**Hand-over note: customer visit, model railway distributor**

The customer sells ready-to-run rolling stock to home modellers and clubs. Their members run long trains on tight indoor layouts. They want an unpowered HO (1:87) model of a 40-foot chemical tank car. It should show a riveted tank, a valve dome inside a railed platform, handrails, ladders, placards and brake details.

**Volume:** 20,000 cars a year over all liveries.

**Size and mass**
- About 140 mm over the end sills, which is 40 feet at scale.
- Fits a tray compartment 180 mm long, 40 mm wide and 60 mm high, standing on its wheels.
- Weighs 90 to 120 g.
- Handrails look right only up to 0.6 mm thick.

**Track**
- Two-rail, 16.5 mm gauge, with curves down to 381 mm radius.
- Wheels 14.4 to 14.6 mm back to back; that distance plus one flange is at most 15.4 mm.
- Wheels at least 2.74 mm wide, flanges at most 0.71 mm deep.
- No electrical path from one rail to the other.
- Starts rolling by itself on a 2% slope.
- Apart from the wheels, nothing comes within 0.4 mm of the rail tops.

**Coupling**
- Coupler centre 9.9 ± 0.4 mm above the rail.
- The cars couple to each other when pushed together.
- They uncouple over a magnet laid between the rails, without being touched. A released car can then be pushed on and left anywhere.
- A long train pulls with up to 2 N.

**Handling:** people pick the car up by the sides of its underframe. A 5 N grip at mid-length must leave no lasting bend.

Use is indoors at room temperature. Processes and suppliers are open.

The designer's answer:

## What the curve and the train ask

Truck centres 106 mm apart suit a 140 mm frame. On a 381 mm curve each truck turns asin(53/381) = 8°.

The coupler pivots lie 66.5 mm from mid-car, which is 10.0° round the curve. Half the coupled length of 23.6 mm adds 1.8°, so a coupler swings 11.8° once both cars are on the curve. Where the curve begins, one car stands at up to 13.3° to the straight and the coupled pair at 3.6° the other way, so that car's coupler needs 16.9°. I allow 13°, which is too little there, and 15.5° for the trucks.

The car's weight must withstand a full pull at both ends on that curve:

- Inward force: 2 × 2 N × sin 11.8° = 0.82 N.
- Tipping moment, 10.15 mm above the rail: 8.3 N·mm.
- Righting moment of a 115 g car: 1.13 N × 8.25 mm = 9.3 N·mm.

That holds by 12%, where a 105 g car would have only 2%, but it fails where the curve begins: 2 N × (sin 16.9° + sin 11.8°) × 10.15 mm = 10.1 N·mm. A curve only about 27° long, between two straights, turns both couplers 16.9° at once: 2 × 2 N × sin 16.9° × 10.15 mm = 11.8 N·mm. The plastic and small parts weigh only about 32 g, so the car needs ballast.

## Main choices

| Question | Option | Result |
|---|---|---|
| Axle bearings | Plain 1.3 mm journals | 0.25 × 0.65/4.8 = 3.4% slope to roll; fails 2% |
| | **Pointed ends in closed cones** | 0.25 × 1.15 × 0.1/4.8 = 0.6% |
| Truck | One moulding | With one axle point home, the other stands 2.15 mm past the side frame's inner face, so the sides must be sprung apart |
| | **Bolster and two pressed-on side frames** | Straight cores form the cones; nothing is sprung |
| Tank | One tube | Upright screw bosses inside would block a lengthwise core |
| | **Upper shell, trough and two heads** | The trough is open while the ballast goes in |
| Handrails | Moulded, about 0.8 mm to fill | Over the 0.6 mm limit |
| | **0.5 mm wire** | Meets it |
| Walkways | Held only at the truck bolsters | 5 N at mid-span: 5 × 102/8 = 64 N·mm, or 26 MPa; about the yield of polystyrene |
| | **Two crossties, 18 mm each side of the middle** | 34.5 mm clear span; about 9 MPa with rigid ends |

## Wheelsets that roll and insulate

The wheels are acetal, so a metal axle cannot join the rails. Each is pressed up to a shoulder on the axle, which sets 14.5 mm back to back. The 50° axle points run in 60° cones and touch only at the edge of their 0.2 mm tips. The bolster's shoulders hold the side frames apart for 0.3 mm of axle end play.

Each truck turns on a 4.2 mm boss of the frame. The boss reaches 0.3 mm below the bolster, so the screw head clamps frame and tank while the truck stays free to turn and rock.

## A tank that hides its weight

Two steel strips, each 120 × 15 × 3 mm, weigh 83 g together. That leaves 5 g below the 120 g limit for the spread in sheet thickness. Their lower corners come within 0.4 mm of the trough's wall, so they lie about as low as they can. Two hollow bosses pass through them and are melted down over the upper strip. The feet of these bosses stand in the frame and take the truck screws, so one screw at each end joins truck, frame and tank.

The platform floor lies 42.3 mm above the flange bottoms. The 60 mm tray leaves 17.7 mm above it, and the posts use 12.2 mm.

## Couplers that let go over a magnet

Each coupler has a hinged knuckle. Sloping faces push two knuckles open when cars meet, and a small coil shuts them again. The hinge lies on the line of pull, so pulling does not open it.

The hinge pin is soft steel and continues down to a tail near the rails. A magnet draws the tail sideways and turns the knuckle open by up to 30°. The fixed guard arm opposite the knuckle limits sideways slip. After a release, its straight back is meant to keep the hooks apart while the car is pushed on.

At 2 N the knuckle's arm, 0.66 × 3.3 mm, sees 2 × 1.8 N·mm of bending plus direct pull, or about 16 MPa, where acetal yields at about 60. The steel hinge pin sees up to 1 N × 0.88 mm of bending, or about 17 MPa of the 200 or so at which it yields, and the frame's coupler post under 1 MPa.

Two bronze leaves rest on a common stop, one at each side of the shank, and give the coupler one fixed centre.

## Pieces and processes

At 20,000 cars a year, moulds and press tools are justified.

| Pieces | Material | Process and what it asks |
|---|---|---|
| Frame, platform, ladders, brake parts, pocket covers | Black HIPS | Injection moulded; cored sections, sockets open along the pull |
| Tank shell, trough, heads, dome | Orange HIPS | Injection moulded; main walls 1.2 to 1.4 mm, slides for the side detail of shell and dome |
| Bolsters, side frames, wheels, coupler shanks, knuckles | Acetal | Injection moulded; low friction, leads on press fits |
| Axles | Brass, nickel plated | Turned from bar |
| Ballast | Mild steel, zinc plated | Stamped; 5 mm holes are 1.7 times the thickness |
| Handrails, platform rails | Stainless wire | Bent; inside radius at least one wire |
| Hinge pins | Soft steel, zinc plated | Cold headed; tail bent after fitting |
| Knuckle springs | Stainless wire | Coiled |
| Centring springs | Phosphor bronze | Stamped and formed |
| Placards | Brass, painted | Stamped |

Bought parts are two washer-head tapping screws, 2.2 × 13 mm, for the trucks, and two 1.4 × 4 mm screws for the pocket covers.

## Order of assembly

1. Cement the brake gear under the frame.
2. Build the couplers, lay them over their posts and screw on the covers.
3. Stake the ballast into the trough, then cement on the shell and heads.
4. Lay the tank on the frame.
5. Press the wheels on the axles. Shut two wheelsets between each pair of side frames.
6. Screw trucks, frame and tank together.
7. Join platform, dome and rails, then plug them into the tank.
8. Fit ladders, handrails, placards, brake stand and brake wheel.

## Check against the brief

| Target | Verdict |
|---|---|
| About 140 mm over end sills | Met: 139.2 mm, and 140 mm over the deck above them |
| Tray 180 × 40 × 60 mm | Met: 160 × 34 × 54.5 mm |
| 90 to 120 g | Met: 115 g |
| Handrails up to 0.6 mm | Met: 0.5 mm |
| Rivets, dome in railed platform, ladders, placards, brake details | Met: all are modelled, with rivets on the heads and trough |
| Wheel dimensions | Met as drawn: 14.5 back to back (14.4 to 14.6), 15.25 with one flange (at most 15.4), 2.8 wide (at least 2.74), flange 0.65 mm (at most 0.71); moulding must hold the last two within 0.06 mm |
| Rails insulated | Met: plastic wheels |
| 381 mm curves | Trucks met: 15.5° against 8°. Couplers have 13° against 11.8° on the curve itself; missed where straight track runs into it, since one coupler of a pair then needs 16.9° |
| Rolls on 2% | To be tested; estimate 0.6% |
| 0.4 mm above the rail | To be tested; 1.2 mm as drawn, about 0.6 mm once couplers droop and trucks settle |
| Coupler height 9.5 to 10.3 mm | To be tested; 10.15 mm as drawn, about 9.6 mm settled |
| Coupling, magnetic release, pushing on | To be tested |
| 2 N pull | Strength met: 16 MPa in the knuckle against about 60; tipping missed where a 381 mm curve begins, to be tested on the rest of it |
| 5 N grip | To be tested; estimate 0.25 mm and 19 MPa with yielding supports |

The weakest point is the full pull on the tightest curve. The tipping margin is about 12% with both cars on the curve; rocking play in the trucks can use it up, and the larger coupler angle where the curve begins does. More ballast would help, but it would make every train heavier. Coupler height also has only about 0.1 mm to spare at the low end; the tolerances from wheel to knuckle must be added up, and the knuckle's play in its fork cut if they take more. A fast push through a tight curve may open a knuckle for a moment. That stays open: trials must find a knuckle spring stiff enough to prevent it, yet light enough for a magnet to turn the knuckle.

## Before the car can enter a tight curve

Two changes are not yet in the model that follows, and both hold up its release:

- The coupler shanks must swing 18°, with guard arms reshaped to meet inside each other even there; the present ones pass each other beyond about 14.7°, and a released car could not be pushed on. Magnetic release and pushing on have to be tried with that wider swing.
- The ballast must grow further, but the 120 g allowed gives only 9.7 N·mm. Question to the customer: may the car weigh 165 g, which gives 13.4 N·mm against 11.8? What the trucks' rocking play takes from that margin has yet to be worked out.

design.py (build123d, millimetres) builds the pieces and their assembly, and ends with product, the parts list, where each made piece names the folder of its shop programs. Its other words: bodies: what moves as one, the first standing still; joins: how the copies of a body hold; joints: a tree, each at 0 in the pose drawn; stops: copies that meet at the end of a range; rolls: how it runs on the floor; springs: their two ends; order: each copy with the way it comes from, and how far; show: about six seconds of the product at work; along: threaded on before the wire is fixed; bends: pressed aside as the other moves; yearly: how many are made in a year; spec: the ratings, loads, sizes and flows of such a product. Part 1 of 2:

FILE: design.py
"""HO scale chemical tank car. The car lies along y and stands on its wheel flanges."""
from math import cos, pi, radians, sin, sqrt, tan

from build123d import *


UP = (Align.CENTER, Align.CENTER, Align.MIN)
DOWN = (Align.CENTER, Align.CENTER, Align.MAX)
ENDS = [Rot(0, 0, 180), Rot(0, 0, 0)]
DRAFT = 1
GLUE_GAP = 0.1
SOCKET_PLAY = 2 * GLUE_GAP

# Wheelset: NMRA S-4.2 gauge, RP-25 code 110 contour
BACK_TO_BACK, WHEEL_W = 14.5, 2.8
TREAD_R, FLANGE_DEPTH, FLANGE_T = 4.8, 0.65, 0.75
AXLE_Z = TREAD_R + FLANGE_DEPTH
HUB_R, HUB_OUT, DISH_R, WEB_BACK, WEB_FRONT = 1.7, 1, 3.7, 0.6, 1.9
AXLE_D, AXLE_L, SEAT_D = 1.6, 25.8, 1.3
SHOULDER_X = BACK_TO_BACK / 2 - HUB_OUT  # the wheels are pressed home on the shoulders, which set the gauge
KNURL_GRIP = 0.01  # of wheels and knuckles on the plain diameter; the knurl that holds them is not drawn
POINT_ANGLE, POINT_D = 50, 0.2
POINT_L = (SEAT_D - POINT_D) / 2 / tan(radians(POINT_ANGLE / 2))

# Truck
TRUCK_Y, WHEELBASE = 53, 19
TRUCK_POSE, TRUCK_SWING = 14, 15.5
SIDE_X, SIDE_T = 10.6, 1.7
JOURNAL_X, JOURNAL_W, JOURNAL_H = 13.8, 3.3, 3.1
TRUCK_TOP, TRUCK_LOW = 9.4, 2.2
TRUCK_T, TRUCK_BEAM_W, TRUCK_HUB_D = 2.5, 4.6, 8.6  # bolster
TENON_T, TENON_GRIP, COLLAR_L, NEST_OUT = 1.5, 0.06, 1.2, 0.95  # the bolster's ends, pressed through the side frames
COLUMN_Y, WINDOW = 3.2, [(3.4, 3.7), (6.8, 5.8), (6.8, 7.1), (3.4, 8.2)]  # side frame's opening
NEST_Z, NEST_PITCH, NEST_TURN, NEST_TURNS = 3.4, 2.3, 0.7, 5  # dummy coil springs
BEARING_D, CONE_ANGLE, END_PLAY = 1.8, 60, 0.3
PIVOT_D, PIVOT_PLAY, PIVOT_LIFT, PIVOT_PAD_D, PIVOT_BORE = 4.2, 0.3, 0.3, 6.2, 2.5
PIVOT_END = TRUCK_TOP - TRUCK_T - PIVOT_LIFT

# Frame
FRAME_L = 140  # a 40 foot car
FRAME_W, DECK_Z, DECK_T = 32, 15.5, 1
UNDER_DECK = DECK_Z - DECK_T
WELL_X, WELL_Y = 12.6, 67.4
SILL_X, SILL_Y, SILL_Z = 14.4, 69.6, 13
SPINE_W, SPINE_WALL, SPINE_Z = 7.8, 1, 11.5
BOLSTER_W, BOLSTER_WALL, BOLSTER_Z = 3.6, 1, 11.2
BOLSTER_TOP = [(SILL_X, 13.4), (11.9, 13.4), (8.5, 15.3)]
CROSSTIE_Y, CROSSTIE_T = 18, 1.5
SADDLE_FOOT_X, SADDLE_TOP_X, SADDLE_TOP, SADDLE_T, SADDLE_DRAFT = 9.8, 11.5, 20.6, 1.6, 2.5
SADDLE_Y = TRUCK_Y - (BOLSTER_W + SADDLE_T) / 2 + 0.2
STEP_T, STEP_L, STEP_Z, STEP_SPLAY = 0.9, 5, 9.5, 1
STEP_X = FRAME_W / 2 - STEP_T
BRACE_X, BRACE_T, BRACE_FLANGE, GUSSET_PITCH = 11.5, 0.9, 0.25, 2.6
LANDING_L = 7  # at the ladder's foot
POCKET_W, POCKET_Z, MOUTH_Y, MOUTH_TOP, JAW_Z = 6, 9.6, 71.5, 12.1, 9
POST_Y, POST_D, POCKET_BACK, COVER_T = 66.5, 2.8, 3.3, 1.2
LAND_L, LAND_H = 0.8, 0.2  # on the cover, under the coupler's neck
SOCKET_Y, SOCKET_X, SOCKET_DEPTH = 68.5, 13.5, 1.7

# Tank, about its own axis
TANK_Z, TANK_R, WALL = 28.5, 12.3, 1.2
RIM_R, RIM_W, RIM_Y, RIM_BACK = 12.6, 1.2, 65, 63.4
HEAD_EDGE_Y, HEAD_Y = 64.5, 66.5
PLUG_L, PLUG_WALL, CEMENT_GAP = 1.5, 1, 0.05  # the ring by which a head enters the barrel
BELLY_R, BELLY_WALL, SEAM_Z = 13.1, 1.4, -1.2
BAND_LUG_X, BAND_LUG_Y, BAND_LUG_Z = 12.2, 61, -7.2
TONGUE_X, TONGUE_Z = 11.9, -2.4
RIVET_R, RIVET_SUNK, RIVET_Z, RIVET_PITCH, RIVET_COUNT = 0.3, 0.12, -0.35, 1.2, 19
RIM_RIVET_Y, RIM_RIVET_ANGLES = 64, range(24, 90, 5)  # from the top
BELLY_RIVET_Y, BELLY_RIVET_ANGLES = 62.6, range(130, 160, 5)
BOSS_D, BOSS_CORE_R, FOOT_SUNK, PILOT_D, PILOT_L = 4.6, 1.15, 0.6, 1.76, 9.6
STAKE_R, STAKE_H = 3.3, 1  # the bosses' ends, melted down over the ballast
BALLAST_W, BALLAST_L, BALLAST_T, BALLAST_CORNER, BALLAST_HOLE, BALLAST_Z = 15, 120, 3, 2, 5, -8.5
BALLAST_TOP, FOOT_Z = BALLAST_Z + 2 * BALLAST_T, SILL_Z - FOOT_SUNK - TANK_Z

# Handrails and ladders
WIRE_D, WIRE_SLOT, WIRE_BEND = 0.5, 0.6, 1
RAIL_X, RAIL_Y, RAIL_Z, RAIL_BOW = 13.35, 68, 3.3, 1
RAIL_END_X, RAIL_END_Y = 10.5, 0.9
LUG_PITCH, LUG_COUNT, LUG_T, PRONG_D = 20, 6, 1, 1.1
LADDER_W, LADDER_BAR, LADDER_REACH, RUNG_PITCH, RUNG_COUNT = 4.8, 0.8, 1.25, 3.5, 4

# Platform and dome, from the platform's floor
FLOOR_Z, FLOOR_T, FLOOR_X, FLOOR_Y = 42.3, 1.1, 11.3, 16.5
STANCHION_H, STANCHION_LEAN = 12.2, 0.45
STANCHION_FOOT, STANCHION_HEAD = (2.4, 2.6), (2, 2.2)
CAP_X, CAP_H, BRACKET_X, BRACKET_H = 12.8, 1.1, 8.6, 5
GUARD_X, GUARD_Y, GUARD_Z = 12.25, FLOOR_Y - STANCHION_FOOT[1] / 2, 11.1
GUARD_GAP, GUARD_SUNK, GUARD_BEND = 5.2, 1.5, 0.75
TREAD_X, TREAD_L, TREAD_H = 13, 7.2, 2.3
DOME_R, DOME_H, DOME_FLANGE_R, DOME_FLANGE_H, LID_T, LID_RISE = 5.2, 6.2, 6.35, 1.2, 0.7, 0.6
LID_HINGE_Y, EAR_PITCH, PORT_Z, PORT_R, PLATE_Z, BOLT_Z, BOLT_X = -4.4, 0.9, 3.1, 1.15, 5.5, 5.1, 4.2
SPIGOT_D, SPIGOT_L, KEY_W, KEY_OUT = 9.6, 3, 1.2, 0.7

# Placards and brakes
PLACARD_DIAGONAL, PLACARD_Z, PLACARD_T, STALK_W, PLACARD_X = 5.3, 5.3, 0.5, 0.9, 3.1
SIDE_PLACARD_Y = 14
STAND_X, STAND_W, STAND_T, STAND_H = 7, 1.8, 1.1, 11
HANDWHEEL_D, HANDWHEEL_T, HANDWHEEL_BACK, HANDWHEEL_PEG, SPOKES = 6.6, 0.8, 0.6, 1.2, 5
GEAR_PEG_D, GEAR_PEG_PITCH, GEAR_T, GEAR_X = 1.6, 14, 1.2, 6.2
RESERVOIR_ARM, CYLINDER_Y, VALVE_Y = 3, 4, -5

# Coupler, pointing along +y from its eye: NMRA S-2 height, 9.9 above the rail
DROOP = 0.5  # of the knuckle, as its weight takes up the play; it is drawn high by half of this
COUPLER_Z = FLANGE_DEPTH + 9.9 + DROOP / 2
COUPLER_SWING, KNUCKLE_SWING = 13, 30  # at full swing over a magnet, two guard arms still meet inside each other
SHANK_T, SHANK_W, UNDERSET, NECK_L, EYE_R, EYE_PLAY = 1.6, 1.7, 0.2, 4.5, 2.3, 0.15
HINGE = (0, 8.4)  # on the line of pull, so that the pull doesn't open the knuckle
HEAD_H, FORK_H, TANG_T, TANG_R = 3.3, 1.5, 1.3, 1.1
HEEL_SHUT, HEEL_BACK, HEEL_R, NOTCH_R = 43, 60, 1.6, 1.4  # bearings and radii of the knuckle's stops
# Outlines from the hinge. A pushing knuckle seats between the horn and the root of the guard arm, which wedges it shut.
HORN, THROAT = [(1.25, 2.4), (0.85, 2.5), (0.35, 1.25)], (-1.3, 0.55)
# The guard arm shuts the other hook in. After uncoupling its lip pushes in the other throat, and its straight back keeps the hooks apart.
GUARD_ARM, LIP_TAPER = [(-1.8, 1.5), (-2.95, 2.85), (-3.1, 2.7), (-3.1, 0)], (1.2, 0.5)
HOOK = [(2.15, 3), (1.2, 5.05), (-0.3, 4.2), (-0.9, 3.55), (-0.9, 3.25), (-0.6, 3.25), (-0.45, 3.55), (0.85, 3.55), (1.45, 2.8)]  # reach and lip
COIL_D, COIL_WIRE, COIL_L, COIL_X, COIL_Y, SEAT_H = 1, 0.06, 2.8, 2.7, -1.6, 1.2  # knuckle spring as fitted
LEAF_T, LEAF_BEND, LEAF_LOW, LEAF_TOP = 0.08, 0.25, 0.45, 1.7  # centring spring
LEAF_PATH = [(POCKET_W / 2 - 0.15, 0.15 - POCKET_BACK), (2.4, 0.6), (SHANK_W / 2 + LEAF_T / 2, 3.9)]  # corner, knee and tip
PLATE_BACK, PLATE_FRONT, LEAF_TONGUE = -2.6, 3, 3  # its plate is as wide as the pocket
TAB_Y, TAB_W, TAB_H = 3.5, 2, 0.75  # the stop on which both leaves rest
PIN_D, PIN_HEAD_D, PIN_POINT, PIN_PLAY = 0.8, 1.1, 0.1, 0.15  # trip pin, which is also the knuckle's hinge
PIN_CLEAR, PIN_R, PIN_TAIL, PIN_AIM = 0.7, 3.5, 0.5, 27  # its skid clears the rail by so much, once the coupler has drooped
TRUCK_SCREW, SCREW_WASHER_D, COVER_SCREW = (2.2, 13), 5.6, (1.4, 4)


def polar(r, bearing):
    """A point in plan; the bearing turns from +y toward +x."""
    return r * sin(radians(bearing)), r * cos(radians(bearing))


def both_sides(points):
    """An outline that is symmetric about x = 0, from its right half."""
    return [*points, *((-x, y) for x, y in reversed(points) if x)]


def crown_radius(r, rise):
    return (r**2 + rise**2) / (2 * rise)


def tank_room():
    """The hollow of the tank shell, open below and at both ends."""
    with BuildPart() as room:
        with BuildSketch(Plane.XZ):
            Circle(TANK_R - WALL)
            Rectangle(2 * (TANK_R - WALL), RIM_R, align=(Align.CENTER, Align.MAX))
        extrude(amount=FRAME_L, both=True)
    return room.part


def spigot_outline(play=0):
    """The dome's spigot with its two keys."""
    with BuildSketch() as outline:
        Circle((SPIGOT_D + play) / 2)
        Rectangle(KEY_W + play, SPIGOT_D + 2 * KEY_OUT + play)
    return outline.sketch


def make_tank_shell():
    with BuildPart() as shell:
        # Upper barrel, with a tongue that enters the tank bottom
        with BuildSketch(Plane.XZ):
            Circle(TANK_R)
            Polygon(*both_sides([(BELLY_R, -BELLY_R), (BELLY_R, SEAM_Z), (TONGUE_X, SEAM_Z), (TONGUE_X, TONGUE_Z)]), align=None, mode=Mode.SUBTRACT)
        extrude(amount=RIM_BACK, both=True)
        # Forked handrail lugs along both sides; their jaws are thick enough to fill
        root, floor, jaw = TANK_R - WALL, RAIL_X - WIRE_D / 2, WIRE_SLOT / 2
        lug = [(root, -1.6), (RAIL_X + 0.3, -1), (RAIL_X + 0.3, -jaw), (floor, -jaw), (floor, jaw), (RAIL_X + 0.8, jaw), (RAIL_X + 0.8, 1), (root, 1.2)]
        with BuildSketch(*[Plane.XZ.offset((k - (LUG_COUNT - 1) / 2) * LUG_PITCH) for k in range(LUG_COUNT)]):
            Polygon(*[(x, RAIL_Z + z) for x, z in lug], align=None)
            mirror(about=Plane.YZ)
        extrude(amount=LUG_T / 2, both=True)
        add(tank_room(), mode=Mode.SUBTRACT)
        # Holes for the dome and the handrails' ends
        extrude(spigot_outline(SOCKET_PLAY), amount=RIM_R, mode=Mode.SUBTRACT)
        with Locations((0, -RAIL_END_Y, RAIL_Z), (0, RAIL_END_Y, RAIL_Z)):
            Cylinder(WIRE_SLOT / 2, 2 * RIM_R, rotation=(0, 90, 0), mode=Mode.SUBTRACT)
    return shell.part


def make_tank_head():
    """A dished cap of even wall. Its joint with the barrel lies behind the rim."""
    head_r, plug_r = RIM_R - RIM_W, TANK_R - WALL - CEMENT_GAP
    crown_r, room_r = crown_radius(head_r, HEAD_Y - HEAD_EDGE_Y), plug_r - PLUG_WALL
    centre, plug_y = HEAD_Y - crown_r, RIM_BACK - PLUG_L
    with BuildPart() as head:
        # Dome inside a raised rim, and the ring behind it
        with BuildSketch():
            with BuildLine():
                inside = (room_r, centre + sqrt((crown_r - WALL) ** 2 - room_r**2))
                Polyline(inside, (room_r, plug_y), (plug_r - 0.3, plug_y), (plug_r, plug_y + 0.3), (plug_r, RIM_BACK), (RIM_R, RIM_BACK), (RIM_R, RIM_Y - 0.5))
                RadiusArc((RIM_R, RIM_Y - 0.5), (RIM_R - 0.5, RIM_Y), -0.5)
                Polyline((RIM_R - 0.5, RIM_Y), (head_r + 0.25, RIM_Y), (head_r, HEAD_EDGE_Y))
                RadiusArc((head_r, HEAD_EDGE_Y), (0, HEAD_Y), -crown_r)
                Line((0, HEAD_Y), (0, HEAD_Y - WALL))
                RadiusArc((0, HEAD_Y - WALL), inside, crown_r - WALL)
            make_face()
        revolve(axis=Axis.Y)
        # A step in the ring fills the tank bottom and keys the head under the shell's tongues
        with BuildSketch(Plane.XZ.offset(-RIM_BACK)):
            Circle(BELLY_R - BELLY_WALL - CEMENT_GAP)
            Circle(plug_r - 0.3, mode=Mode.SUBTRACT)
            split(bisect_by=Plane.XZ.offset(GLUE_GAP - TONGUE_Z), keep=Keep.TOP)
        extrude(amount=PLUG_L - 0.5)
        # Rivets across the head and round the rim
        row = [(k - RIVET_COUNT // 2) * RIVET_PITCH for k in range(RIVET_COUNT)]
        with Locations(*[(x, centre + sqrt((crown_r - RIVET_SUNK) ** 2 - x**2), RIVET_Z) for x in row]):
            Sphere(RIVET_R, rotation=(90, 0, 0))
        with Locations(*[Rot(0, side * a, 0) * Pos(0, RIM_RIVET_Y, RIM_R - RIVET_SUNK) for a in RIM_RIVET_ANGLES for side in (-1, 1)]):
            Sphere(RIVET_R)
        # Forked handrail lug on an oval pad
        with BuildSketch(Plane.XZ.offset(WALL - HEAD_Y)):
            with Locations((0, RAIL_Z)):
                SlotOverall(4.1, 1.9, rotation=90)
        extrude(amount=-WALL - 0.15)
        with BuildSketch(Plane.XZ.offset(-HEAD_Y)):
            with Locations((0, RAIL_Z)), GridLocations(0, PRONG_D + WIRE_SLOT, 1, 2):
                Circle(PRONG_D / 2)
        extrude(amount=HEAD_Y - RAIL_Y - 0.7)
        fillet(head.edges().group_by(Axis.Y)[-1], 0.4)
        with Locations((0, HEAD_Y, RAIL_Z)):
            Box(0.8, RAIL_Y - WIRE_D / 2 - 0.05 - HEAD_Y, PRONG_D + WIRE_SLOT, align=(Align.CENTER, Align.MIN, Align.CENTER))
    return head.part


def screw_pilots():
    with BuildPart() as pilots:
        with Locations((0, -TRUCK_Y, FOOT_Z), (0, TRUCK_Y, FOOT_Z)):
            Cone(PILOT_D / 2, PILOT_D / 2 - 0.09, PILOT_L, align=UP)
    return pilots.part


def trough_room():
    """The hollow of the tank bottom, with the rebates in which the shell's tongues seat."""
    with BuildPart() as room:
        with BuildSketch(Plane.XZ):
            Circle(BELLY_R - BELLY_WALL)
            with Locations((0, TONGUE_Z)):
                Rectangle(2 * (TONGUE_X + CEMENT_GAP), BELLY_R, align=(Align.CENTER, Align.MIN))
        extrude(amount=FRAME_L, both=True)
    return room.part


def make_tank_bottom(staked=True):
    inner_r, boss_r, neck_r = BELLY_R - BELLY_WALL, BOSS_D / 2, BOSS_D / 2 - 0.15
    with BuildPart() as bottom:
        # Trough with drafted ends
        with BuildSketch(Plane.XY.offset(SEAM_Z)):
            Rectangle(3 * BELLY_R, 2 * RIM_BACK)
        extrude(amount=-BELLY_R, taper=DRAFT / 2)
        Cylinder(BELLY_R, 2 * RIM_Y, rotation=(90, 0, 0), mode=Mode.INTERSECT)
        add(trough_room(), mode=Mode.SUBTRACT)
        # Lugs of the tank bands, and rivets along the ends
        with BuildSketch(Plane.XZ.offset(BAND_LUG_Y), Plane.XZ.offset(-BAND_LUG_Y)):
            Polygon((BAND_LUG_X - 2, BAND_LUG_Z - 0.6), (BAND_LUG_X - 0.2, BAND_LUG_Z), (BAND_LUG_X, BAND_LUG_Z + 0.5), (BAND_LUG_X + 0.1, BAND_LUG_Z + 3), align=None)
            mirror(about=Plane.YZ)
        extrude(amount=0.7, both=True)
        with Locations(*[end * Rot(0, side * a, 0) * Pos(0, BELLY_RIVET_Y, BELLY_R - RIVET_SUNK) for end in ENDS for a in BELLY_RIVET_ANGLES for side in (-1, 1)]):
            Sphere(RIVET_R)
        # Ribs under the ballast, at the bosses and between them
        with BuildSketch(Plane.XY.offset(BALLAST_Z)):
            with GridLocations(0, TRUCK_Y, 1, 3):
                Rectangle(2 * inner_r, 0.9)
        ribs = extrude(amount=-BELLY_R - BALLAST_Z, taper=-DRAFT, mode=Mode.PRIVATE)
        add(ribs & Cylinder(inner_r + 0.5, 2 * RIM_Y, rotation=(90, 0, 0), mode=Mode.PRIVATE))
        # Screw bosses: their feet stand in the centre sill, and their ends are staked over the ballast
        with BuildPart(mode=Mode.PRIVATE) as stake:
            Cone(STAKE_R, STAKE_R - 0.5, STAKE_H, align=UP)
            Hole(BOSS_CORE_R)
        with Locations((0, -TRUCK_Y, BALLAST_TOP), (0, TRUCK_Y, BALLAST_TOP)):
            Cone(boss_r, neck_r, BALLAST_TOP + BELLY_R - 0.7, align=DOWN)
            Cone(BOSS_CORE_R - 0.1, BOSS_CORE_R, BALLAST_TOP - FOOT_Z - PILOT_L, align=DOWN, mode=Mode.SUBTRACT)
            if staked:
                add(stake.part)
            else:
                proud = stake.part.volume / (pi * (neck_r**2 - BOSS_CORE_R**2))
                Cylinder(neck_r, proud, align=UP)
                Cylinder(BOSS_CORE_R, proud, align=UP, mode=Mode.SUBTRACT)
        with Locations((0, -TRUCK_Y, FOOT_Z), (0, TRUCK_Y, FOOT_Z)):
            Cone(boss_r - 0.1, boss_r, 0.7 - BELLY_R - FOOT_Z, align=UP)
        add(screw_pilots(), mode=Mode.SUBTRACT)
    return bottom.part


def make_ballast():
    with BuildPart() as ballast:
        with BuildSketch():
            RectangleRounded(BALLAST_W, BALLAST_L, BALLAST_CORNER)
            with GridLocations(0, 2 * TRUCK_Y, 1, 2):
                Circle(BALLAST_HOLE / 2, mode=Mode.SUBTRACT)
        extrude(amount=BALLAST_T)
    return ballast.part


def make_platform():
    foot_x, head_x = FLOOR_X - STANCHION_FOOT[0] / 2, FLOOR_X + STANCHION_LEAN - STANCHION_HEAD[0] / 2
    cheek = (STANCHION_HEAD[1] - WIRE_SLOT) / 2
    with BuildPart() as platform:
        # One corner: floor, ladder tread, and a stanchion slotted for the rail
        corner = (Align.MIN, Align.MIN, Align.MAX)
        Box(FLOOR_X, FLOOR_Y, FLOOR_T, align=corner)
        with Locations((TREAD_X, 0)):
            Box(2, TREAD_L / 2, TREAD_H, align=(Align.MAX, Align.MIN, Align.MAX))
        with Locations((GUARD_X, GUARD_GAP / 2)):
            Cylinder(WIRE_SLOT / 2, GUARD_SUNK + GLUE_GAP, align=DOWN, mode=Mode.SUBTRACT)
        with BuildSketch(Location((foot_x, GUARD_Y, 0))):
            Rectangle(*STANCHION_FOOT)
        with BuildSketch(Location((head_x, GUARD_Y, STANCHION_H))):
            Rectangle(*STANCHION_HEAD)
        loft(ruled=True)
        with Locations((CAP_X, GUARD_Y + WIRE_SLOT / 2, STANCHION_H)):
            Box(CAP_X - head_x, cheek, CAP_H, align=(Align.MAX, Align.MIN, Align.MAX))
        with Locations((head_x, GUARD_Y, GUARD_Z - WIRE_D / 2)):
            Box(4, WIRE_SLOT, 2, align=UP, mode=Mode.SUBTRACT)
        # Bracket that sits on the tank
        with BuildSketch(Plane.XZ.offset(-GUARD_Y)):
            Polygon((0, -FLOOR_T), (0, -BRACKET_H), (BRACKET_X, -BRACKET_H), (FLOOR_X - 0.5, -FLOOR_T), align=None)
            with Locations((0, TANK_Z - FLOOR_Z)):
                Circle(TANK_R, mode=Mode.SUBTRACT)
        extrude(amount=0.55, both=True)
        mirror(about=Plane.YZ)
        mirror(about=Plane.XZ)
        extrude(spigot_outline(SOCKET_PLAY), amount=-FLOOR_T, mode=Mode.SUBTRACT)
    return platform.part

def make_dome():
    spigot_r, room_r, lid_r, crown = SPIGOT_D / 2, SPIGOT_D / 2 - 1, DOME_R + 0.1, DOME_H + LID_T + LID_RISE
    with BuildPart() as dome:
        # Spigot, flange, housing and crowned lid
        with BuildSketch(Plane.XZ):
            with BuildLine():
                Polyline((0, crown), (0, DOME_H - 0.1), (room_r - 0.15, DOME_H - 0.3), (room_r, -SPIGOT_L), (spigot_r - 0.3, -SPIGOT_L),
                         (spigot_r, 0.3 - SPIGOT_L), (spigot_r, 0), (DOME_FLANGE_R, 0), (DOME_FLANGE_R, DOME_FLANGE_H - 0.15),
                         (DOME_R, DOME_FLANGE_H), (DOME_R, DOME_H), (lid_r, DOME_H + 0.05), (lid_r, DOME_H + LID_T))
                RadiusArc((lid_r, DOME_H + LID_T), (0, crown), -crown_radius(lid_r, LID_RISE))
            make_face()
        revolve(axis=Axis.Z)
        with BuildSketch():
            add(spigot_outline())
            Circle(spigot_r - 0.3, mode=Mode.SUBTRACT)
        extrude(amount=0.5 - SPIGOT_L)
        # Hinge with three ears
        with Locations((0, LID_HINGE_Y, DOME_H)):
            Box(2.6, 2.2, 1.7, align=UP)
            with GridLocations(EAR_PITCH, 0, 3, 1):
                Box(0.45, 1.4, 2.05, align=UP)
        # Studded port cover hanging from its plate, and three bolts at each side
        with BuildSketch(Plane.XZ.offset(DOME_R - 0.8)):
            with Locations((0, PORT_Z)):
                Circle(PORT_R)
                Rectangle(0.5, PLATE_Z - PORT_Z, align=(Align.CENTER, Align.MIN))
            with Locations((0, PLATE_Z)):
                Rectangle(4.2, 0.9)
        extrude(amount=1.2)
        with Locations(Plane.XZ.offset(DOME_R + 0.4) * Pos(0, PORT_Z)):
            Cylinder(PORT_R - 0.4, 0.5, mode=Mode.SUBTRACT)
            Cylinder(0.3, 0.6, align=DOWN)
        with Locations((-DOME_R, 0, BOLT_Z), (DOME_R, 0, BOLT_Z)):
            Cylinder(0.3, 1.3, rotation=(0, 90, 0))
            Box(0.5, 0.9, 1.3)
        with Locations((0, 0, BOLT_Z)), GridLocations(2 * BOLT_X, 0, 2, 1):
            Cylinder(0.3, 2 * sqrt(DOME_R**2 - BOLT_X**2) + 1.6, rotation=(90, 0, 0))
    return dome.part


HANDRAIL_PATH = both_sides([(RAIL_END_X, RAIL_END_Y), (RAIL_X, RAIL_END_Y), (RAIL_X, RAIL_Y - RAIL_BOW), (0, RAIL_Y)])
GUARD_PATH = [(GUARD_X, GUARD_GAP / 2, -GUARD_SUNK), (GUARD_X, GUARD_GAP / 2, GUARD_Z), (GUARD_X, GUARD_Y, GUARD_Z)]
GUARD_PATH += [(-x, y, z) for x, y, z in reversed(GUARD_PATH)]
PIN_LOW = FLANGE_DEPTH + PIN_CLEAR + DROOP + PIN_D / 2 - COUPLER_Z
PIN_PATH = [(0, 0, TANG_T / 2), (0, 0, PIN_LOW), (*polar(PIN_R + PIN_TAIL, PIN_AIM), PIN_LOW)]


def bent_wire(points, d, radius):
    with BuildPart() as wire:
        with BuildLine() as path:
            FilletPolyline(*points, radius=radius)
        with BuildSketch(Plane(path.wire() @ 0, z_dir=path.wire() % 0)):
            Circle(d / 2)
        sweep()
    return wire.part


def make_handrail():
    return bent_wire(HANDRAIL_PATH, WIRE_D, WIRE_BEND)


def make_platform_rail():
    return bent_wire(GUARD_PATH, WIRE_D, GUARD_BEND)


def make_trip_pin():
    """Pressed in straight, down to its head, which seats on the knuckle's tang; then its tail is bent to a level skid."""
    with BuildPart() as pin:
        add(bent_wire(PIN_PATH, PIN_D, PIN_R))
        chamfer(pin.faces().sort_by(Axis.Y)[-1].edges(), PIN_POINT)
        with Locations(PIN_PATH[0]):
            Cylinder(PIN_HEAD_D / 2, (HEAD_H - TANG_T) / 2, align=UP)
    return pin.part


def make_ladder():
    """Stands in its sockets at deck level; the tank is toward -x."""
    rail, half = TANK_Z + RAIL_Z - DECK_Z, LADDER_BAR / 2
    floor, back = RAIL_X - WIRE_D / 2 - SOCKET_X, -LADDER_REACH
    with BuildPart() as ladder:
        # Stiles, notched at the top for the handrail
        with BuildSketch(Plane.XZ.offset(LADDER_W / 2), Plane.XZ.offset(-LADDER_W / 2)):
            Polygon((-half, -SOCKET_DEPTH), (half, -SOCKET_DEPTH), (half, rail - WIRE_SLOT / 2), (floor, rail - WIRE_SLOT / 2), (floor, rail + WIRE_SLOT / 2),
                    (half, rail + WIRE_SLOT / 2), (half, rail + 1), (back, rail + 1), (back, rail - 0.8), (-half, rail - 1.8), align=None)
        extrude(amount=half, both=True)
        with Locations(*[(0, 0, (k + 1) * RUNG_PITCH) for k in range(RUNG_COUNT)]):
            Box(LADDER_BAR, LADDER_W, LADDER_BAR)
    return ladder.part


PLACARD_OUTLINE = both_sides([(STALK_W / 2, -SOCKET_DEPTH), (STALK_W / 2, PLACARD_Z - (PLACARD_DIAGONAL - STALK_W) / 2),
                              (PLACARD_DIAGONAL / 2, PLACARD_Z), (0, PLACARD_Z + PLACARD_DIAGONAL / 2)])


def make_placard():
    with BuildPart() as placard:
        with BuildSketch() as outline:
            Polygon(*PLACARD_OUTLINE, align=None)
            fillet(outline.vertices(), PLACARD_T / 2)
        extrude(amount=PLACARD_T / 2, both=True)
    return placard.part


PLACARD_PLACES = [Rot(0, 0, end) * place for end in (0, 180)
                  for place in (Pos(PLACARD_X, -SOCKET_Y, DECK_Z), Pos(SOCKET_X, SIDE_PLACARD_Y, DECK_Z) * Rot(0, 0, 90))]


def saddle_web():
    """The drafted slab that a saddle is cut from."""
    with BuildPart() as web:
        with BuildSketch(Location((0, SADDLE_Y, SILL_Z))):
            Rectangle(2 * WELL_X - 0.4, SADDLE_T)
        extrude(amount=SADDLE_TOP - SILL_Z, taper=SADDLE_DRAFT)
    return web.part


def saddle_outline():
    return both_sides([(SADDLE_FOOT_X, SILL_Z), (SADDLE_TOP_X, SADDLE_TOP)])


def saddle():
    with BuildPart() as cradle:
        with BuildSketch(Plane.XZ.offset(-SADDLE_Y)):
            Polygon(*saddle_outline(), align=None)
            with Locations((0, TANK_Z)):
                Circle(BELLY_R + GLUE_GAP, mode=Mode.SUBTRACT)
        extrude(amount=SADDLE_T, both=True)
        add(saddle_web(), mode=Mode.INTERSECT)
    return cradle.part


def pivot_bore():
    """The truck screw's hole, under a seat for the tank's foot that is a little longer than wide."""
    with BuildPart() as bore:
        with Locations((0, TRUCK_Y, PIVOT_END)):
            Cone(PIVOT_BORE / 2, PIVOT_BORE / 2 + 0.1, SILL_Z - PIVOT_END, align=UP)
        with BuildSketch(Location((0, TRUCK_Y, SILL_Z))):
            SlotOverall(BOSS_D + 0.4, BOSS_D, rotation=90)
        extrude(amount=-FOOT_SUNK)
    return bore.part


def make_frame():
    spine_x, tip_x = SPINE_W / 2, STEP_X + STEP_SPLAY
    with BuildPart() as frame:
        # Walkway and sills round the open well
        with BuildSketch(Plane.XY.offset(UNDER_DECK)):
            Rectangle(FRAME_W, FRAME_L)
            Rectangle(FRAME_W + 2 * STEP_SPLAY, LANDING_L)
        extrude(amount=DECK_T)
        with BuildSketch(Plane.XY.offset(SILL_Z)):
            Rectangle(2 * SILL_X, 2 * SILL_Y)
            with GridLocations(0, SILL_Y + WELL_Y, 1, 2):
                Rectangle(2 * STEP_X + STEP_T, SILL_Y - WELL_Y)
        extrude(amount=UNDER_DECK - SILL_Z)
        Box(2 * WELL_X, 2 * WELL_Y, DECK_Z, align=UP, mode=Mode.SUBTRACT)
        split(bisect_by=Plane.XZ, keep=Keep.BOTTOM)
        # Bolster, cored from below, and the saddle behind it
        with BuildSketch(Plane.XZ.offset(-TRUCK_Y)):
            Polygon(*both_sides([(WELL_X + 1, BOLSTER_Z), (SILL_X, SILL_Z), *BOLSTER_TOP, (spine_x, UNDER_DECK)]), align=None)
        extrude(amount=BOLSTER_W / 2, both=True)
        for side in (-1, 1):
            with BuildSketch(Location((side * (WELL_X + spine_x) / 2, TRUCK_Y, BOLSTER_Z))):
                Rectangle(WELL_X - spine_x - 1, BOLSTER_W - 2 * BOLSTER_WALL)
            extrude(amount=1.3, taper=3 * DRAFT, mode=Mode.SUBTRACT)
        add(saddle())
        # Centre sill: a channel open at the top
        with BuildSketch(Plane.XZ):
            Polygon(*both_sides([(spine_x - 0.05, SPINE_Z), (spine_x, SILL_Z), (spine_x - 0.05, UNDER_DECK)]), align=None)
        extrude(amount=-SILL_Y)
        with Locations((0, 0, SILL_Z)):
            Box(SPINE_W - 2 * SPINE_WALL, 2 * WELL_Y, 4, align=UP, mode=Mode.SUBTRACT)
        # Crosstie through the centre sill, which braces both walkways against a hand's grip
        with BuildSketch(Plane.XZ.offset(-CROSSTIE_Y)):
            Polygon(*both_sides([(spine_x, SPINE_Z), (WELL_X, SILL_Z), (WELL_X, UNDER_DECK)]), align=None)
        extrude(amount=CROSSTIE_T / 2, both=True)
        # Truck pivot: the screw's head seats on its end
        with Locations((0, TRUCK_Y, TRUCK_TOP)):
            Cone(PIVOT_PAD_D / 2, PIVOT_PAD_D / 2 + 0.1, SPINE_Z - TRUCK_TOP, align=UP)
            Cylinder(PIVOT_D / 2, TRUCK_TOP - PIVOT_END, align=DOWN)
        add(pivot_bore(), mode=Mode.SUBTRACT)
        # Coupler pocket, whose lower edges stop the truck's swing; striker, post and three gussets
        with BuildSketch(Plane.XZ.offset(-SILL_Y)):
            Polygon(*both_sides([(spine_x - 0.3, POCKET_Z), (spine_x - 0.1, POCKET_Z + 0.5), (spine_x - 0.05, SPINE_Z)]), align=None)
        extrude(amount=SILL_Y - POST_Y + POCKET_BACK + SPINE_WALL)
        with BuildSketch(Plane.XZ.offset(-SILL_Y)) as striker:
            Polygon(*both_sides([(spine_x, JAW_Z), (spine_x, SILL_Z)]), align=None)
            fillet(striker.vertices().group_by(Axis.Y)[-1], 0.5)
        extrude(amount=SILL_Y - MOUTH_Y)
        with BuildSketch(Location((0, POST_Y - POCKET_BACK, SPINE_Z))):
            Rectangle(POCKET_W, 10, align=(Align.CENTER, Align.MIN))
        extrude(amount=JAW_Z - SPINE_Z, taper=-DRAFT, mode=Mode.SUBTRACT)
        with Locations((0, MOUTH_Y, MOUTH_TOP)):
            Box(POCKET_W, 2.4, MOUTH_TOP - SPINE_Z, align=DOWN, mode=Mode.SUBTRACT)
        with Locations((0, POST_Y, POCKET_Z)):
            Cone(POST_D / 2 - 0.05, POST_D / 2, SPINE_Z - POCKET_Z, align=UP)
            Cone(0.4 * COVER_SCREW[0], 0.36 * COVER_SCREW[0], SILL_Z - POCKET_Z, align=UP, mode=Mode.SUBTRACT)
        with BuildSketch(*[Plane.YZ.offset(x) for x in (-GUSSET_PITCH, 0, GUSSET_PITCH)]):
            Polygon((SILL_Y, SILL_Z), (MOUTH_Y - 0.2, SILL_Z), (SILL_Y, SILL_Z + 0.8), align=None)
        extrude(amount=0.25, both=True)
        # Diagonal braces from the end sill down to the striker, with a flange along the upper edge
        foot, top = (spine_x, JAW_Z + 1.2), [(BRACE_X, UNDER_DECK), (BRACE_X - 0.4, UNDER_DECK)]
        for depth, lower_edge in ((BRACE_T, [(spine_x, JAW_Z + 0.1), (BRACE_X + 0.4, UNDER_DECK - 0.7)]),
                                  (BRACE_T + BRACE_FLANGE, [(spine_x, JAW_Z + 0.7), (BRACE_X + 0.12, UNDER_DECK - 0.21)])):
            with BuildSketch(Plane.XZ.offset(-SILL_Y)):
                Polygon(*lower_edge, *top, foot, align=None)
                mirror(about=Plane.YZ)
            extrude(amount=-depth)
        # Splayed stirrup steps
        with BuildSketch(Plane.XZ.offset(-SILL_Y)):
            Polygon((STEP_X, UNDER_DECK), (tip_x, STEP_Z), (tip_x + STEP_T, STEP_Z), (STEP_X + STEP_T, UNDER_DECK), align=None)
            mirror(about=Plane.YZ)
        steps = extrude(amount=STEP_L, mode=Mode.PRIVATE)
        add(steps - Pos(0, SILL_Y - STEP_L / 2, STEP_Z + STEP_T) * Box(2 * FRAME_W, STEP_L - 2 * STEP_T, DECK_Z, align=UP, mode=Mode.PRIVATE))
        mirror(about=Plane.XZ)
        # Sockets for the placards, ladders, brake stand and brake gear
        with Locations(*PLACARD_PLACES):
            Box(STALK_W + SOCKET_PLAY, PLACARD_T + SOCKET_PLAY, SOCKET_DEPTH, align=DOWN, mode=Mode.SUBTRACT)
        with Locations((0, 0, DECK_Z)), GridLocations(2 * SOCKET_X, LADDER_W, 2, 2):
            Box(LADDER_BAR + SOCKET_PLAY, LADDER_BAR + SOCKET_PLAY, SOCKET_DEPTH, align=DOWN, mode=Mode.SUBTRACT)
        with Locations((STAND_X, SOCKET_Y, DECK_Z)):
            Box(STAND_W + SOCKET_PLAY, STAND_T + SOCKET_PLAY, SOCKET_DEPTH, align=DOWN, mode=Mode.SUBTRACT)
        with GridLocations(0, GEAR_PEG_PITCH, 1, 2):
            Cylinder((GEAR_PEG_D + SOCKET_PLAY) / 2, DECK_Z, align=UP, mode=Mode.SUBTRACT)
    return frame.part


def make_brake_gear():
    """Dummy air reservoir, valve and cylinder on a plate."""
    with BuildPart() as gear:
        Box(SPINE_W - 2, GEAR_PEG_PITCH + 5, GEAR_T)
        with Locations(*[(GEAR_X / 2, y) for y in (-RESERVOIR_ARM, RESERVOIR_ARM)], *[(-GEAR_X / 2, y) for y in (VALVE_Y, CYLINDER_Y)]):
            Box(GEAR_X - 2, GEAR_T, GEAR_T)
        with BuildSketch(Location((GEAR_X, 0))):
            Polygon((0, 0), (2, 0), (2, 0.4), (1.8, 0.4), (1.8, 4.2), (1.2, 4.8), (0, 5), align=None)
            mirror(about=Plane.XZ)
        revolve(axis=Axis((GEAR_X, 0, 0), (0, 1, 0)))
        with BuildSketch(Location((-GEAR_X, CYLINDER_Y))):
            Polygon((0, -2), (1.7, -1.8), (1.7, 1.6), (0.9, 4), (0.5, 4), (0.5, 7), (0, 7), align=None)
        revolve(axis=Axis((-GEAR_X, 0, 0), (0, 1, 0)))
        with Locations((-GEAR_X, VALVE_Y)):
            Box(2.6, 3.4, 2.6)
        with GridLocations(0, GEAR_PEG_PITCH, 1, 2):
            Cylinder(GEAR_PEG_D / 2, GEAR_T / 2 + SILL_Z - SPINE_Z, align=UP)
    return gear.part


def make_brake_stand():
    """Post and gear housing at the far end."""
    with BuildPart() as stand:
        with BuildSketch():
            with Locations((0, -SOCKET_DEPTH)):
                Rectangle(STAND_W, STAND_H + SOCKET_DEPTH, align=(Align.CENTER, Align.MIN))
            with Locations((0, STAND_H - 0.6)):
                SlotOverall(4.6, 3.4, rotation=90)
            with Locations((0, STAND_H)):
                Circle((HANDWHEEL_PEG + SOCKET_PLAY) / 2, mode=Mode.SUBTRACT)
        extrude(amount=STAND_T / 2, both=True)
    return stand.part


def make_brake_wheel():
    """Spoked rim, with a peg behind the hub."""
    with BuildPart() as wheel:
        with BuildSketch(Plane.XY.offset(HANDWHEEL_BACK)):
            Circle(HANDWHEEL_D / 2)
            Circle(HANDWHEEL_D / 2 - HANDWHEEL_T, mode=Mode.SUBTRACT)
            with PolarLocations(HANDWHEEL_D / 4, SPOKES):
                Rectangle(HANDWHEEL_D / 2 - HANDWHEEL_T, HANDWHEEL_T)
        extrude(amount=HANDWHEEL_T)
        Cylinder(1, HANDWHEEL_BACK + HANDWHEEL_T, align=UP)
        Cylinder(HANDWHEEL_PEG / 2, STAND_T, align=DOWN)
    return wheel.part


def bearing():
    """The closed cone in which an axle's point runs."""
    tip_x, r = (AXLE_L + END_PLAY) / 2, BEARING_D / 2
    mouth_x = tip_x - (r - POINT_D / 2) / tan(radians(CONE_ANGLE / 2))
    with BuildPart() as cone:
        with BuildSketch():
            Polygon((SIDE_X, 0), (tip_x, 0), (tip_x, POINT_D / 2), (mouth_x, r), (SIDE_X, r + 0.05), align=None)
        revolve(axis=Axis.X)
    return cone.part


def make_side_frame():
    """A piece apart from the bolster, so that a straight core forms its closed bearings."""
    axle_y, outer, low = WHEELBASE / 2, SIDE_X + SIDE_T, AXLE_Z - JOURNAL_H / 2
    tenon_z = TRUCK_TOP - TRUCK_T + TENON_T / 2
    with BuildPart() as side:
        # Frame with two windows
        with BuildSketch(Plane.YZ.offset(SIDE_X)):
            Polygon(*both_sides([(COLUMN_Y, TRUCK_LOW), (axle_y - 1.4, AXLE_Z - 0.4), (axle_y - 0.5, AXLE_Z), (axle_y - 0.5, AXLE_Z + 2.1),
                                 (COLUMN_Y, TRUCK_TOP)]), align=None)
            with BuildSketch(mode=Mode.SUBTRACT) as windows:
                Polygon(*WINDOW, align=None)
                fillet(windows.vertices(), 0.4)
                mirror(about=Plane.YZ)
        extrude(amount=SIDE_T)
        # Journal boxes with sloping lids and hinges, and the bearings inside them
        with BuildSketch(Plane.XZ.offset(axle_y), Plane.XZ.offset(-axle_y)):
            Polygon((SIDE_X, low), (JOURNAL_X - 0.4, low), (JOURNAL_X, low + 0.6), (JOURNAL_X - 0.3, low + JOURNAL_H), (SIDE_X, low + JOURNAL_H), align=None)
        extrude(amount=JOURNAL_W / 2, both=True)
        with Locations((SIDE_X, 0, low + JOURNAL_H - 0.1)), GridLocations(0, WHEELBASE, 1, 2):
            Box(JOURNAL_X - SIDE_X - 0.1, 1.3, 0.7, align=(Align.MIN, Align.CENTER, Align.CENTER))
        cone = bearing()
        with Locations((0, -axle_y, AXLE_Z), (0, axle_y, AXLE_Z)):
            add(cone, mode=Mode.SUBTRACT)
        # Spring plank and two dummy coil springs
        with Locations((outer, 0, NEST_Z)):
            Box(2 * NEST_OUT, 2 * NEST_PITCH, 0.8, align=DOWN)
        with Locations(*[(outer, 0, NEST_Z + k * NEST_TURN) for k in range(NEST_TURNS)]), GridLocations(0, NEST_PITCH, 1, 2):
            Cone(0.9, 0.65, NEST_TURN, align=UP)
        # Collar on two ribs, and the mortise for the bolster's end
        rib_y, under = TRUCK_BEAM_W / 2, TRUCK_TOP - TRUCK_T - 1
        with BuildSketch(Plane.YZ.offset(SIDE_X)):
            Polygon(*both_sides([(0, under), (rib_y, under), (rib_y, TRUCK_LOW), (COLUMN_Y, TRUCK_LOW), (COLUMN_Y, TRUCK_TOP)]), align=None)
        extrude(amount=-COLLAR_L)
        with BuildSketch(Plane.YZ.offset(SIDE_X) * Pos(0, tenon_z)):
            Rectangle(TRUCK_BEAM_W - TENON_GRIP, TENON_T - TENON_GRIP)
        extrude(amount=SIDE_T, both=True, mode=Mode.SUBTRACT)
    return side.part


def make_truck_bolster():
    """Its shoulders set the side frames apart, and so the axles' end play; its ends show above the springs."""
    with BuildPart() as bolster:
        with Locations((0, 0, TRUCK_TOP - TRUCK_T)):
            Box(2 * (SIDE_X + SIDE_T + NEST_OUT), TRUCK_BEAM_W, TENON_T, align=UP)
        chamfer(bolster.edges().filter_by(Axis.Z) + bolster.edges().filter_by(Axis.Y).group_by(Axis.Z)[-1], 0.2)
        with BuildSketch(Plane.XY.offset(TRUCK_TOP)):
            Rectangle(2 * (SIDE_X - COLLAR_L), TRUCK_BEAM_W)
            Circle(TRUCK_HUB_D / 2)
        extrude(amount=-TRUCK_T)
        Hole((PIVOT_D + PIVOT_PLAY) / 2)
    return bolster.part


def make_wheel():
    """The back of the flange lies at z = 0."""
    bore, crest = (SEAT_D - KNURL_GRIP) / 2, FLANGE_T / 2
    with BuildPart() as wheel:
        with BuildSketch(Plane.XZ):
            with BuildLine():
                Polyline((AXLE_Z - crest, 0), (DISH_R + 0.3, 0), (DISH_R, WEB_BACK), (HUB_R, WEB_BACK), (HUB_R - 0.3, -HUB_OUT), (bore + 0.08, -HUB_OUT),
                         (bore, 0.3 - HUB_OUT), (bore, WHEEL_W), (HUB_R, WHEEL_W), (HUB_R + 0.3, WEB_FRONT), (DISH_R, WEB_FRONT), (DISH_R + 0.25, WHEEL_W),
                         (TREAD_R - 0.2, WHEEL_W), (TREAD_R - 0.08, WHEEL_W - 0.15), (TREAD_R, FLANGE_T + 0.3))
                RadiusArc((TREAD_R, FLANGE_T + 0.3), (AXLE_Z - crest, FLANGE_T), -0.3)
                ThreePointArc((AXLE_Z - crest, FLANGE_T), (AXLE_Z, crest), (AXLE_Z - crest, 0))
            make_face()
        revolve(axis=Axis.Z)
    return wheel.part


def make_axle():
    half = [(SHOULDER_X, AXLE_D / 2), (SHOULDER_X, SEAT_D / 2), (AXLE_L / 2 - POINT_L, SEAT_D / 2), (AXLE_L / 2, POINT_D / 2), (AXLE_L / 2, 0)]
    with BuildPart() as axle:
        with BuildSketch():
            Polygon(*both_sides(half), align=None)
        revolve(axis=Axis.X)
    return axle.part


COIL_PLACE = Pos(COIL_X, COIL_Y) * Rot(-90, 0, 0)

def fork_slot():
    """The slot in the coupler's head, open toward the front."""
    with BuildPart() as slot:
        with BuildSketch(Location(HINGE)):
            Circle(TANG_R + 0.15)
            with Locations((THROAT[0], -0.45)):
                Rectangle(4, 30, align=(Align.MIN, Align.MIN))
        extrude(amount=FORK_H / 2, both=True)
    return slot.part


def make_coupler_shank():
    swing, reach, wall = radians(COUPLER_SWING), MOUTH_Y - POST_Y, POCKET_W / 2
    stop = (wall * cos(swing) - reach * sin(swing), reach * cos(swing) + wall * sin(swing))
    opened, lip_y = HEEL_BACK + KNUCKLE_SWING, HINGE[1] + GUARD_ARM[1][1]
    with BuildPart() as shank:
        # Eye and neck; the neck's shoulders stop on the pocket's mouth
        with BuildSketch(Plane.XY.offset(-UNDERSET)):
            Circle(EYE_R)
            Polygon(*both_sides([(SHANK_W / 2, 0), (SHANK_W / 2, NECK_L), stop, (stop[0], HINGE[1] - NOTCH_R)]), align=None)
            Circle((POST_D + EYE_PLAY) / 2, mode=Mode.SUBTRACT)
        extrude(amount=SHANK_T / 2, both=True)
        # Notch over the centring spring's stop, with a lead for the leaves
        notch = POCKET_Z + TAB_H + 0.1 - COUPLER_Z
        with BuildSketch(Plane.XZ.offset(0.2 - TAB_Y)):
            Polygon(*both_sides([(SHANK_W, -SHANK_T), (SHANK_W, notch + 0.15), (SHANK_W / 2, notch + 0.15), (SHANK_W / 2 - 0.15, notch)]), align=None)
        extrude(amount=0.7, both=True, mode=Mode.SUBTRACT)
        # Head: horn, throat and guard arm, and a notch whose ends stop the knuckle shut and open
        with BuildSketch(Location(HINGE)):
            with BuildLine():
                Polyline(polar(NOTCH_R, HEEL_SHUT), polar(2, HEEL_SHUT), *HORN, THROAT, *GUARD_ARM)
                ThreePointArc(GUARD_ARM[-1], (-0.5, -2.2), polar(2.1, opened))
                Line(polar(2.1, opened), polar(NOTCH_R, opened))
                RadiusArc(polar(NOTCH_R, opened), polar(NOTCH_R, HEEL_SHUT), -NOTCH_R)
            make_face()
            Circle((PIN_D + PIN_PLAY) / 2, mode=Mode.SUBTRACT)
        extrude(amount=HEAD_H / 2, both=True)
        with Locations(HINGE):
            Cylinder((PIN_HEAD_D + PIN_PLAY) / 2, HEAD_H, align=UP, mode=Mode.SUBTRACT)
        # The guard arm narrows toward its lip
        with BuildSketch(Plane.YZ.offset(THROAT[0])):
            Polygon((lip_y - LIP_TAPER[0], HEAD_H / 2), (lip_y, HEAD_H / 2 - LIP_TAPER[1]), (lip_y, HEAD_H / 2), align=None)
            mirror(about=Plane.XZ)
        extrude(amount=GUARD_ARM[-1][0], mode=Mode.SUBTRACT)
        # Ear and peg that seat the knuckle spring
        with BuildSketch(Location(HINGE)):
            Polygon((0.5, COIL_Y), (0.5, COIL_Y - 0.8), (COIL_X + 0.2, COIL_Y - 0.8), (COIL_X + COIL_D / 2, COIL_Y - 0.5), (COIL_X + COIL_D / 2, COIL_Y), align=None)
        extrude(amount=SEAT_H / 2, both=True)
        with Locations(Location(HINGE) * COIL_PLACE):
            Cone(0.35, 0.2, 0.45, align=UP)
        add(fork_slot(), mode=Mode.SUBTRACT)
    return shank.part


def make_knuckle():
    seat = COIL_Y + COIL_L
    with BuildPart() as knuckle:
        # Hook with a round nose, a sloping face and a retaining lip
        with BuildSketch() as hook:
            Polygon(polar(HEEL_R, HEEL_SHUT), polar(HEEL_R, HEEL_BACK), polar(2.4, HEEL_BACK), *HOOK, polar(2.1, HEEL_SHUT), align=None)
            fillet([v for v in hook.vertices() if v.X > -0.4 and v.Y > 2.5], 0.5)
        extrude(amount=HEAD_H / 2, both=True)
        # Tang, tight on the trip pin's knurl
        with BuildSketch():
            Circle(TANG_R)
            Polygon(polar(0.6, HEEL_BACK + 60), polar(2.2, HEEL_BACK), polar(2.2, HEEL_SHUT - 8), (0, 0.6), align=None)
            Circle((PIN_D - KNURL_GRIP) / 2, mode=Mode.SUBTRACT)
        extrude(amount=TANG_T / 2, both=True)
        # Pointed lug and peg that seat the knuckle spring
        with BuildSketch(Plane.XZ.offset(-seat)):
            Polygon((1.8, -SEAT_H / 2), (COIL_X, -SEAT_H / 2), (COIL_X + 0.7, -0.15), (COIL_X + 0.7, 0.15), (COIL_X, SEAT_H / 2), (1.8, SEAT_H / 2), align=None)
        extrude(amount=-0.8)
        with Locations(COIL_PLACE * Pos(0, 0, COIL_L)):
            Cone(0.2, 0.35, 0.45, align=DOWN)
    return knuckle.part


def make_knuckle_spring():
    with BuildPart() as coil:
        Cylinder(COIL_D / 2, COIL_L, align=UP)
        Hole(COIL_D / 2 - COIL_WIRE)
    return coil.part


def make_centring_spring():
    """A plate that fits the pocket, with two leaves that rest preloaded on its stop, one at each side of the coupler's neck."""
    middle = LEAF_BEND + LEAF_T / 2
    with BuildPart() as spring:
        with BuildSketch():
            with Locations((0, (PLATE_FRONT + PLATE_BACK) / 2)):
                RectangleRounded(POCKET_W, PLATE_FRONT - PLATE_BACK, 0.3)
            Circle((POST_D + EYE_PLAY) / 2, mode=Mode.SUBTRACT)
        extrude(amount=LEAF_T)
        # Raised back and stop
        for root, y, height, width in ((PLATE_BACK, LEAF_PATH[0][1], LEAF_TOP, LEAF_TONGUE), (PLATE_FRONT, TAB_Y, TAB_H, TAB_W)):
            with BuildSketch(Plane.YZ):
                with BuildLine():
                    FilletPolyline((root, LEAF_T / 2), (y, LEAF_T / 2), (y, height), radius=middle)
                trace(line_width=LEAF_T)
            extrude(amount=width / 2, both=True)
        # Leaves
        with BuildSketch(Plane.XY.offset(LEAF_LOW)):
            with BuildLine():
                FilletPolyline(*both_sides(LEAF_PATH[::-1]), radius=middle)
            trace(line_width=LEAF_T)
        extrude(amount=LEAF_TOP - LEAF_LOW)
    return spring.part


def make_pocket_cover():
    """Seats on the post and the pocket's back wall; the striker's jaws keep it from turning."""
    with BuildPart() as cover:
        with Locations((0, -POCKET_BACK - SPINE_WALL)):
            Box(POCKET_W - 0.2, MOUTH_Y - POST_Y + POCKET_BACK + SPINE_WALL, COVER_T, align=(Align.CENTER, Align.MIN, Align.MAX))
        Hole(COVER_SCREW[0] / 2 + 0.1)
        # Land that carries the coupler's neck at the mouth
        with Locations((0, MOUTH_Y - POST_Y)):
            Box(POCKET_W - 0.2, LAND_L, LAND_H, align=(Align.CENTER, Align.MAX, Align.MIN))
    return cover.part


def tapping_screw(d, length):
    head_r, head_h = 0.95 * d, 0.83 * d
    with BuildPart() as screw:
        with BuildSketch(Plane.XZ):
            Polygon((0, -length), (0.1 * d, -length), (d / 2, 0.8 * d - length), (d / 2, 0), (head_r, 0), (head_r, 0.6 * head_h),
                    (0.67 * head_r, head_h), (0, head_h), align=None)
        revolve(axis=Axis.Z)
        with Locations((0, 0, head_h)):
            Box(d, 0.22 * d, head_h / 2, align=DOWN, mode=Mode.SUBTRACT)
            Box(0.22 * d, d, head_h / 2, align=DOWN, mode=Mode.SUBTRACT)
    return screw.part


def make_truck_screw():
    with BuildPart() as screw:
        add(tapping_screw(*TRUCK_SCREW))
        Cylinder(SCREW_WASHER_D / 2, 0.5, align=UP)
    return screw.part


def make_cover_screw():
    return tapping_screw(*COVER_SCREW)


TRUCKS = [Pos(0, -TRUCK_Y) * Rot(0, 0, TRUCK_POSE), Pos(0, TRUCK_Y)]
AXLES = [truck * Pos(0, y, AXLE_Z) for truck in TRUCKS for y in (-WHEELBASE / 2, WHEELBASE / 2)]
COUPLERS = [end * Pos(0, POST_Y, COUPLER_Z) for end in ENDS]
KNUCKLES = [coupler * Pos(*HINGE) for coupler in COUPLERS]
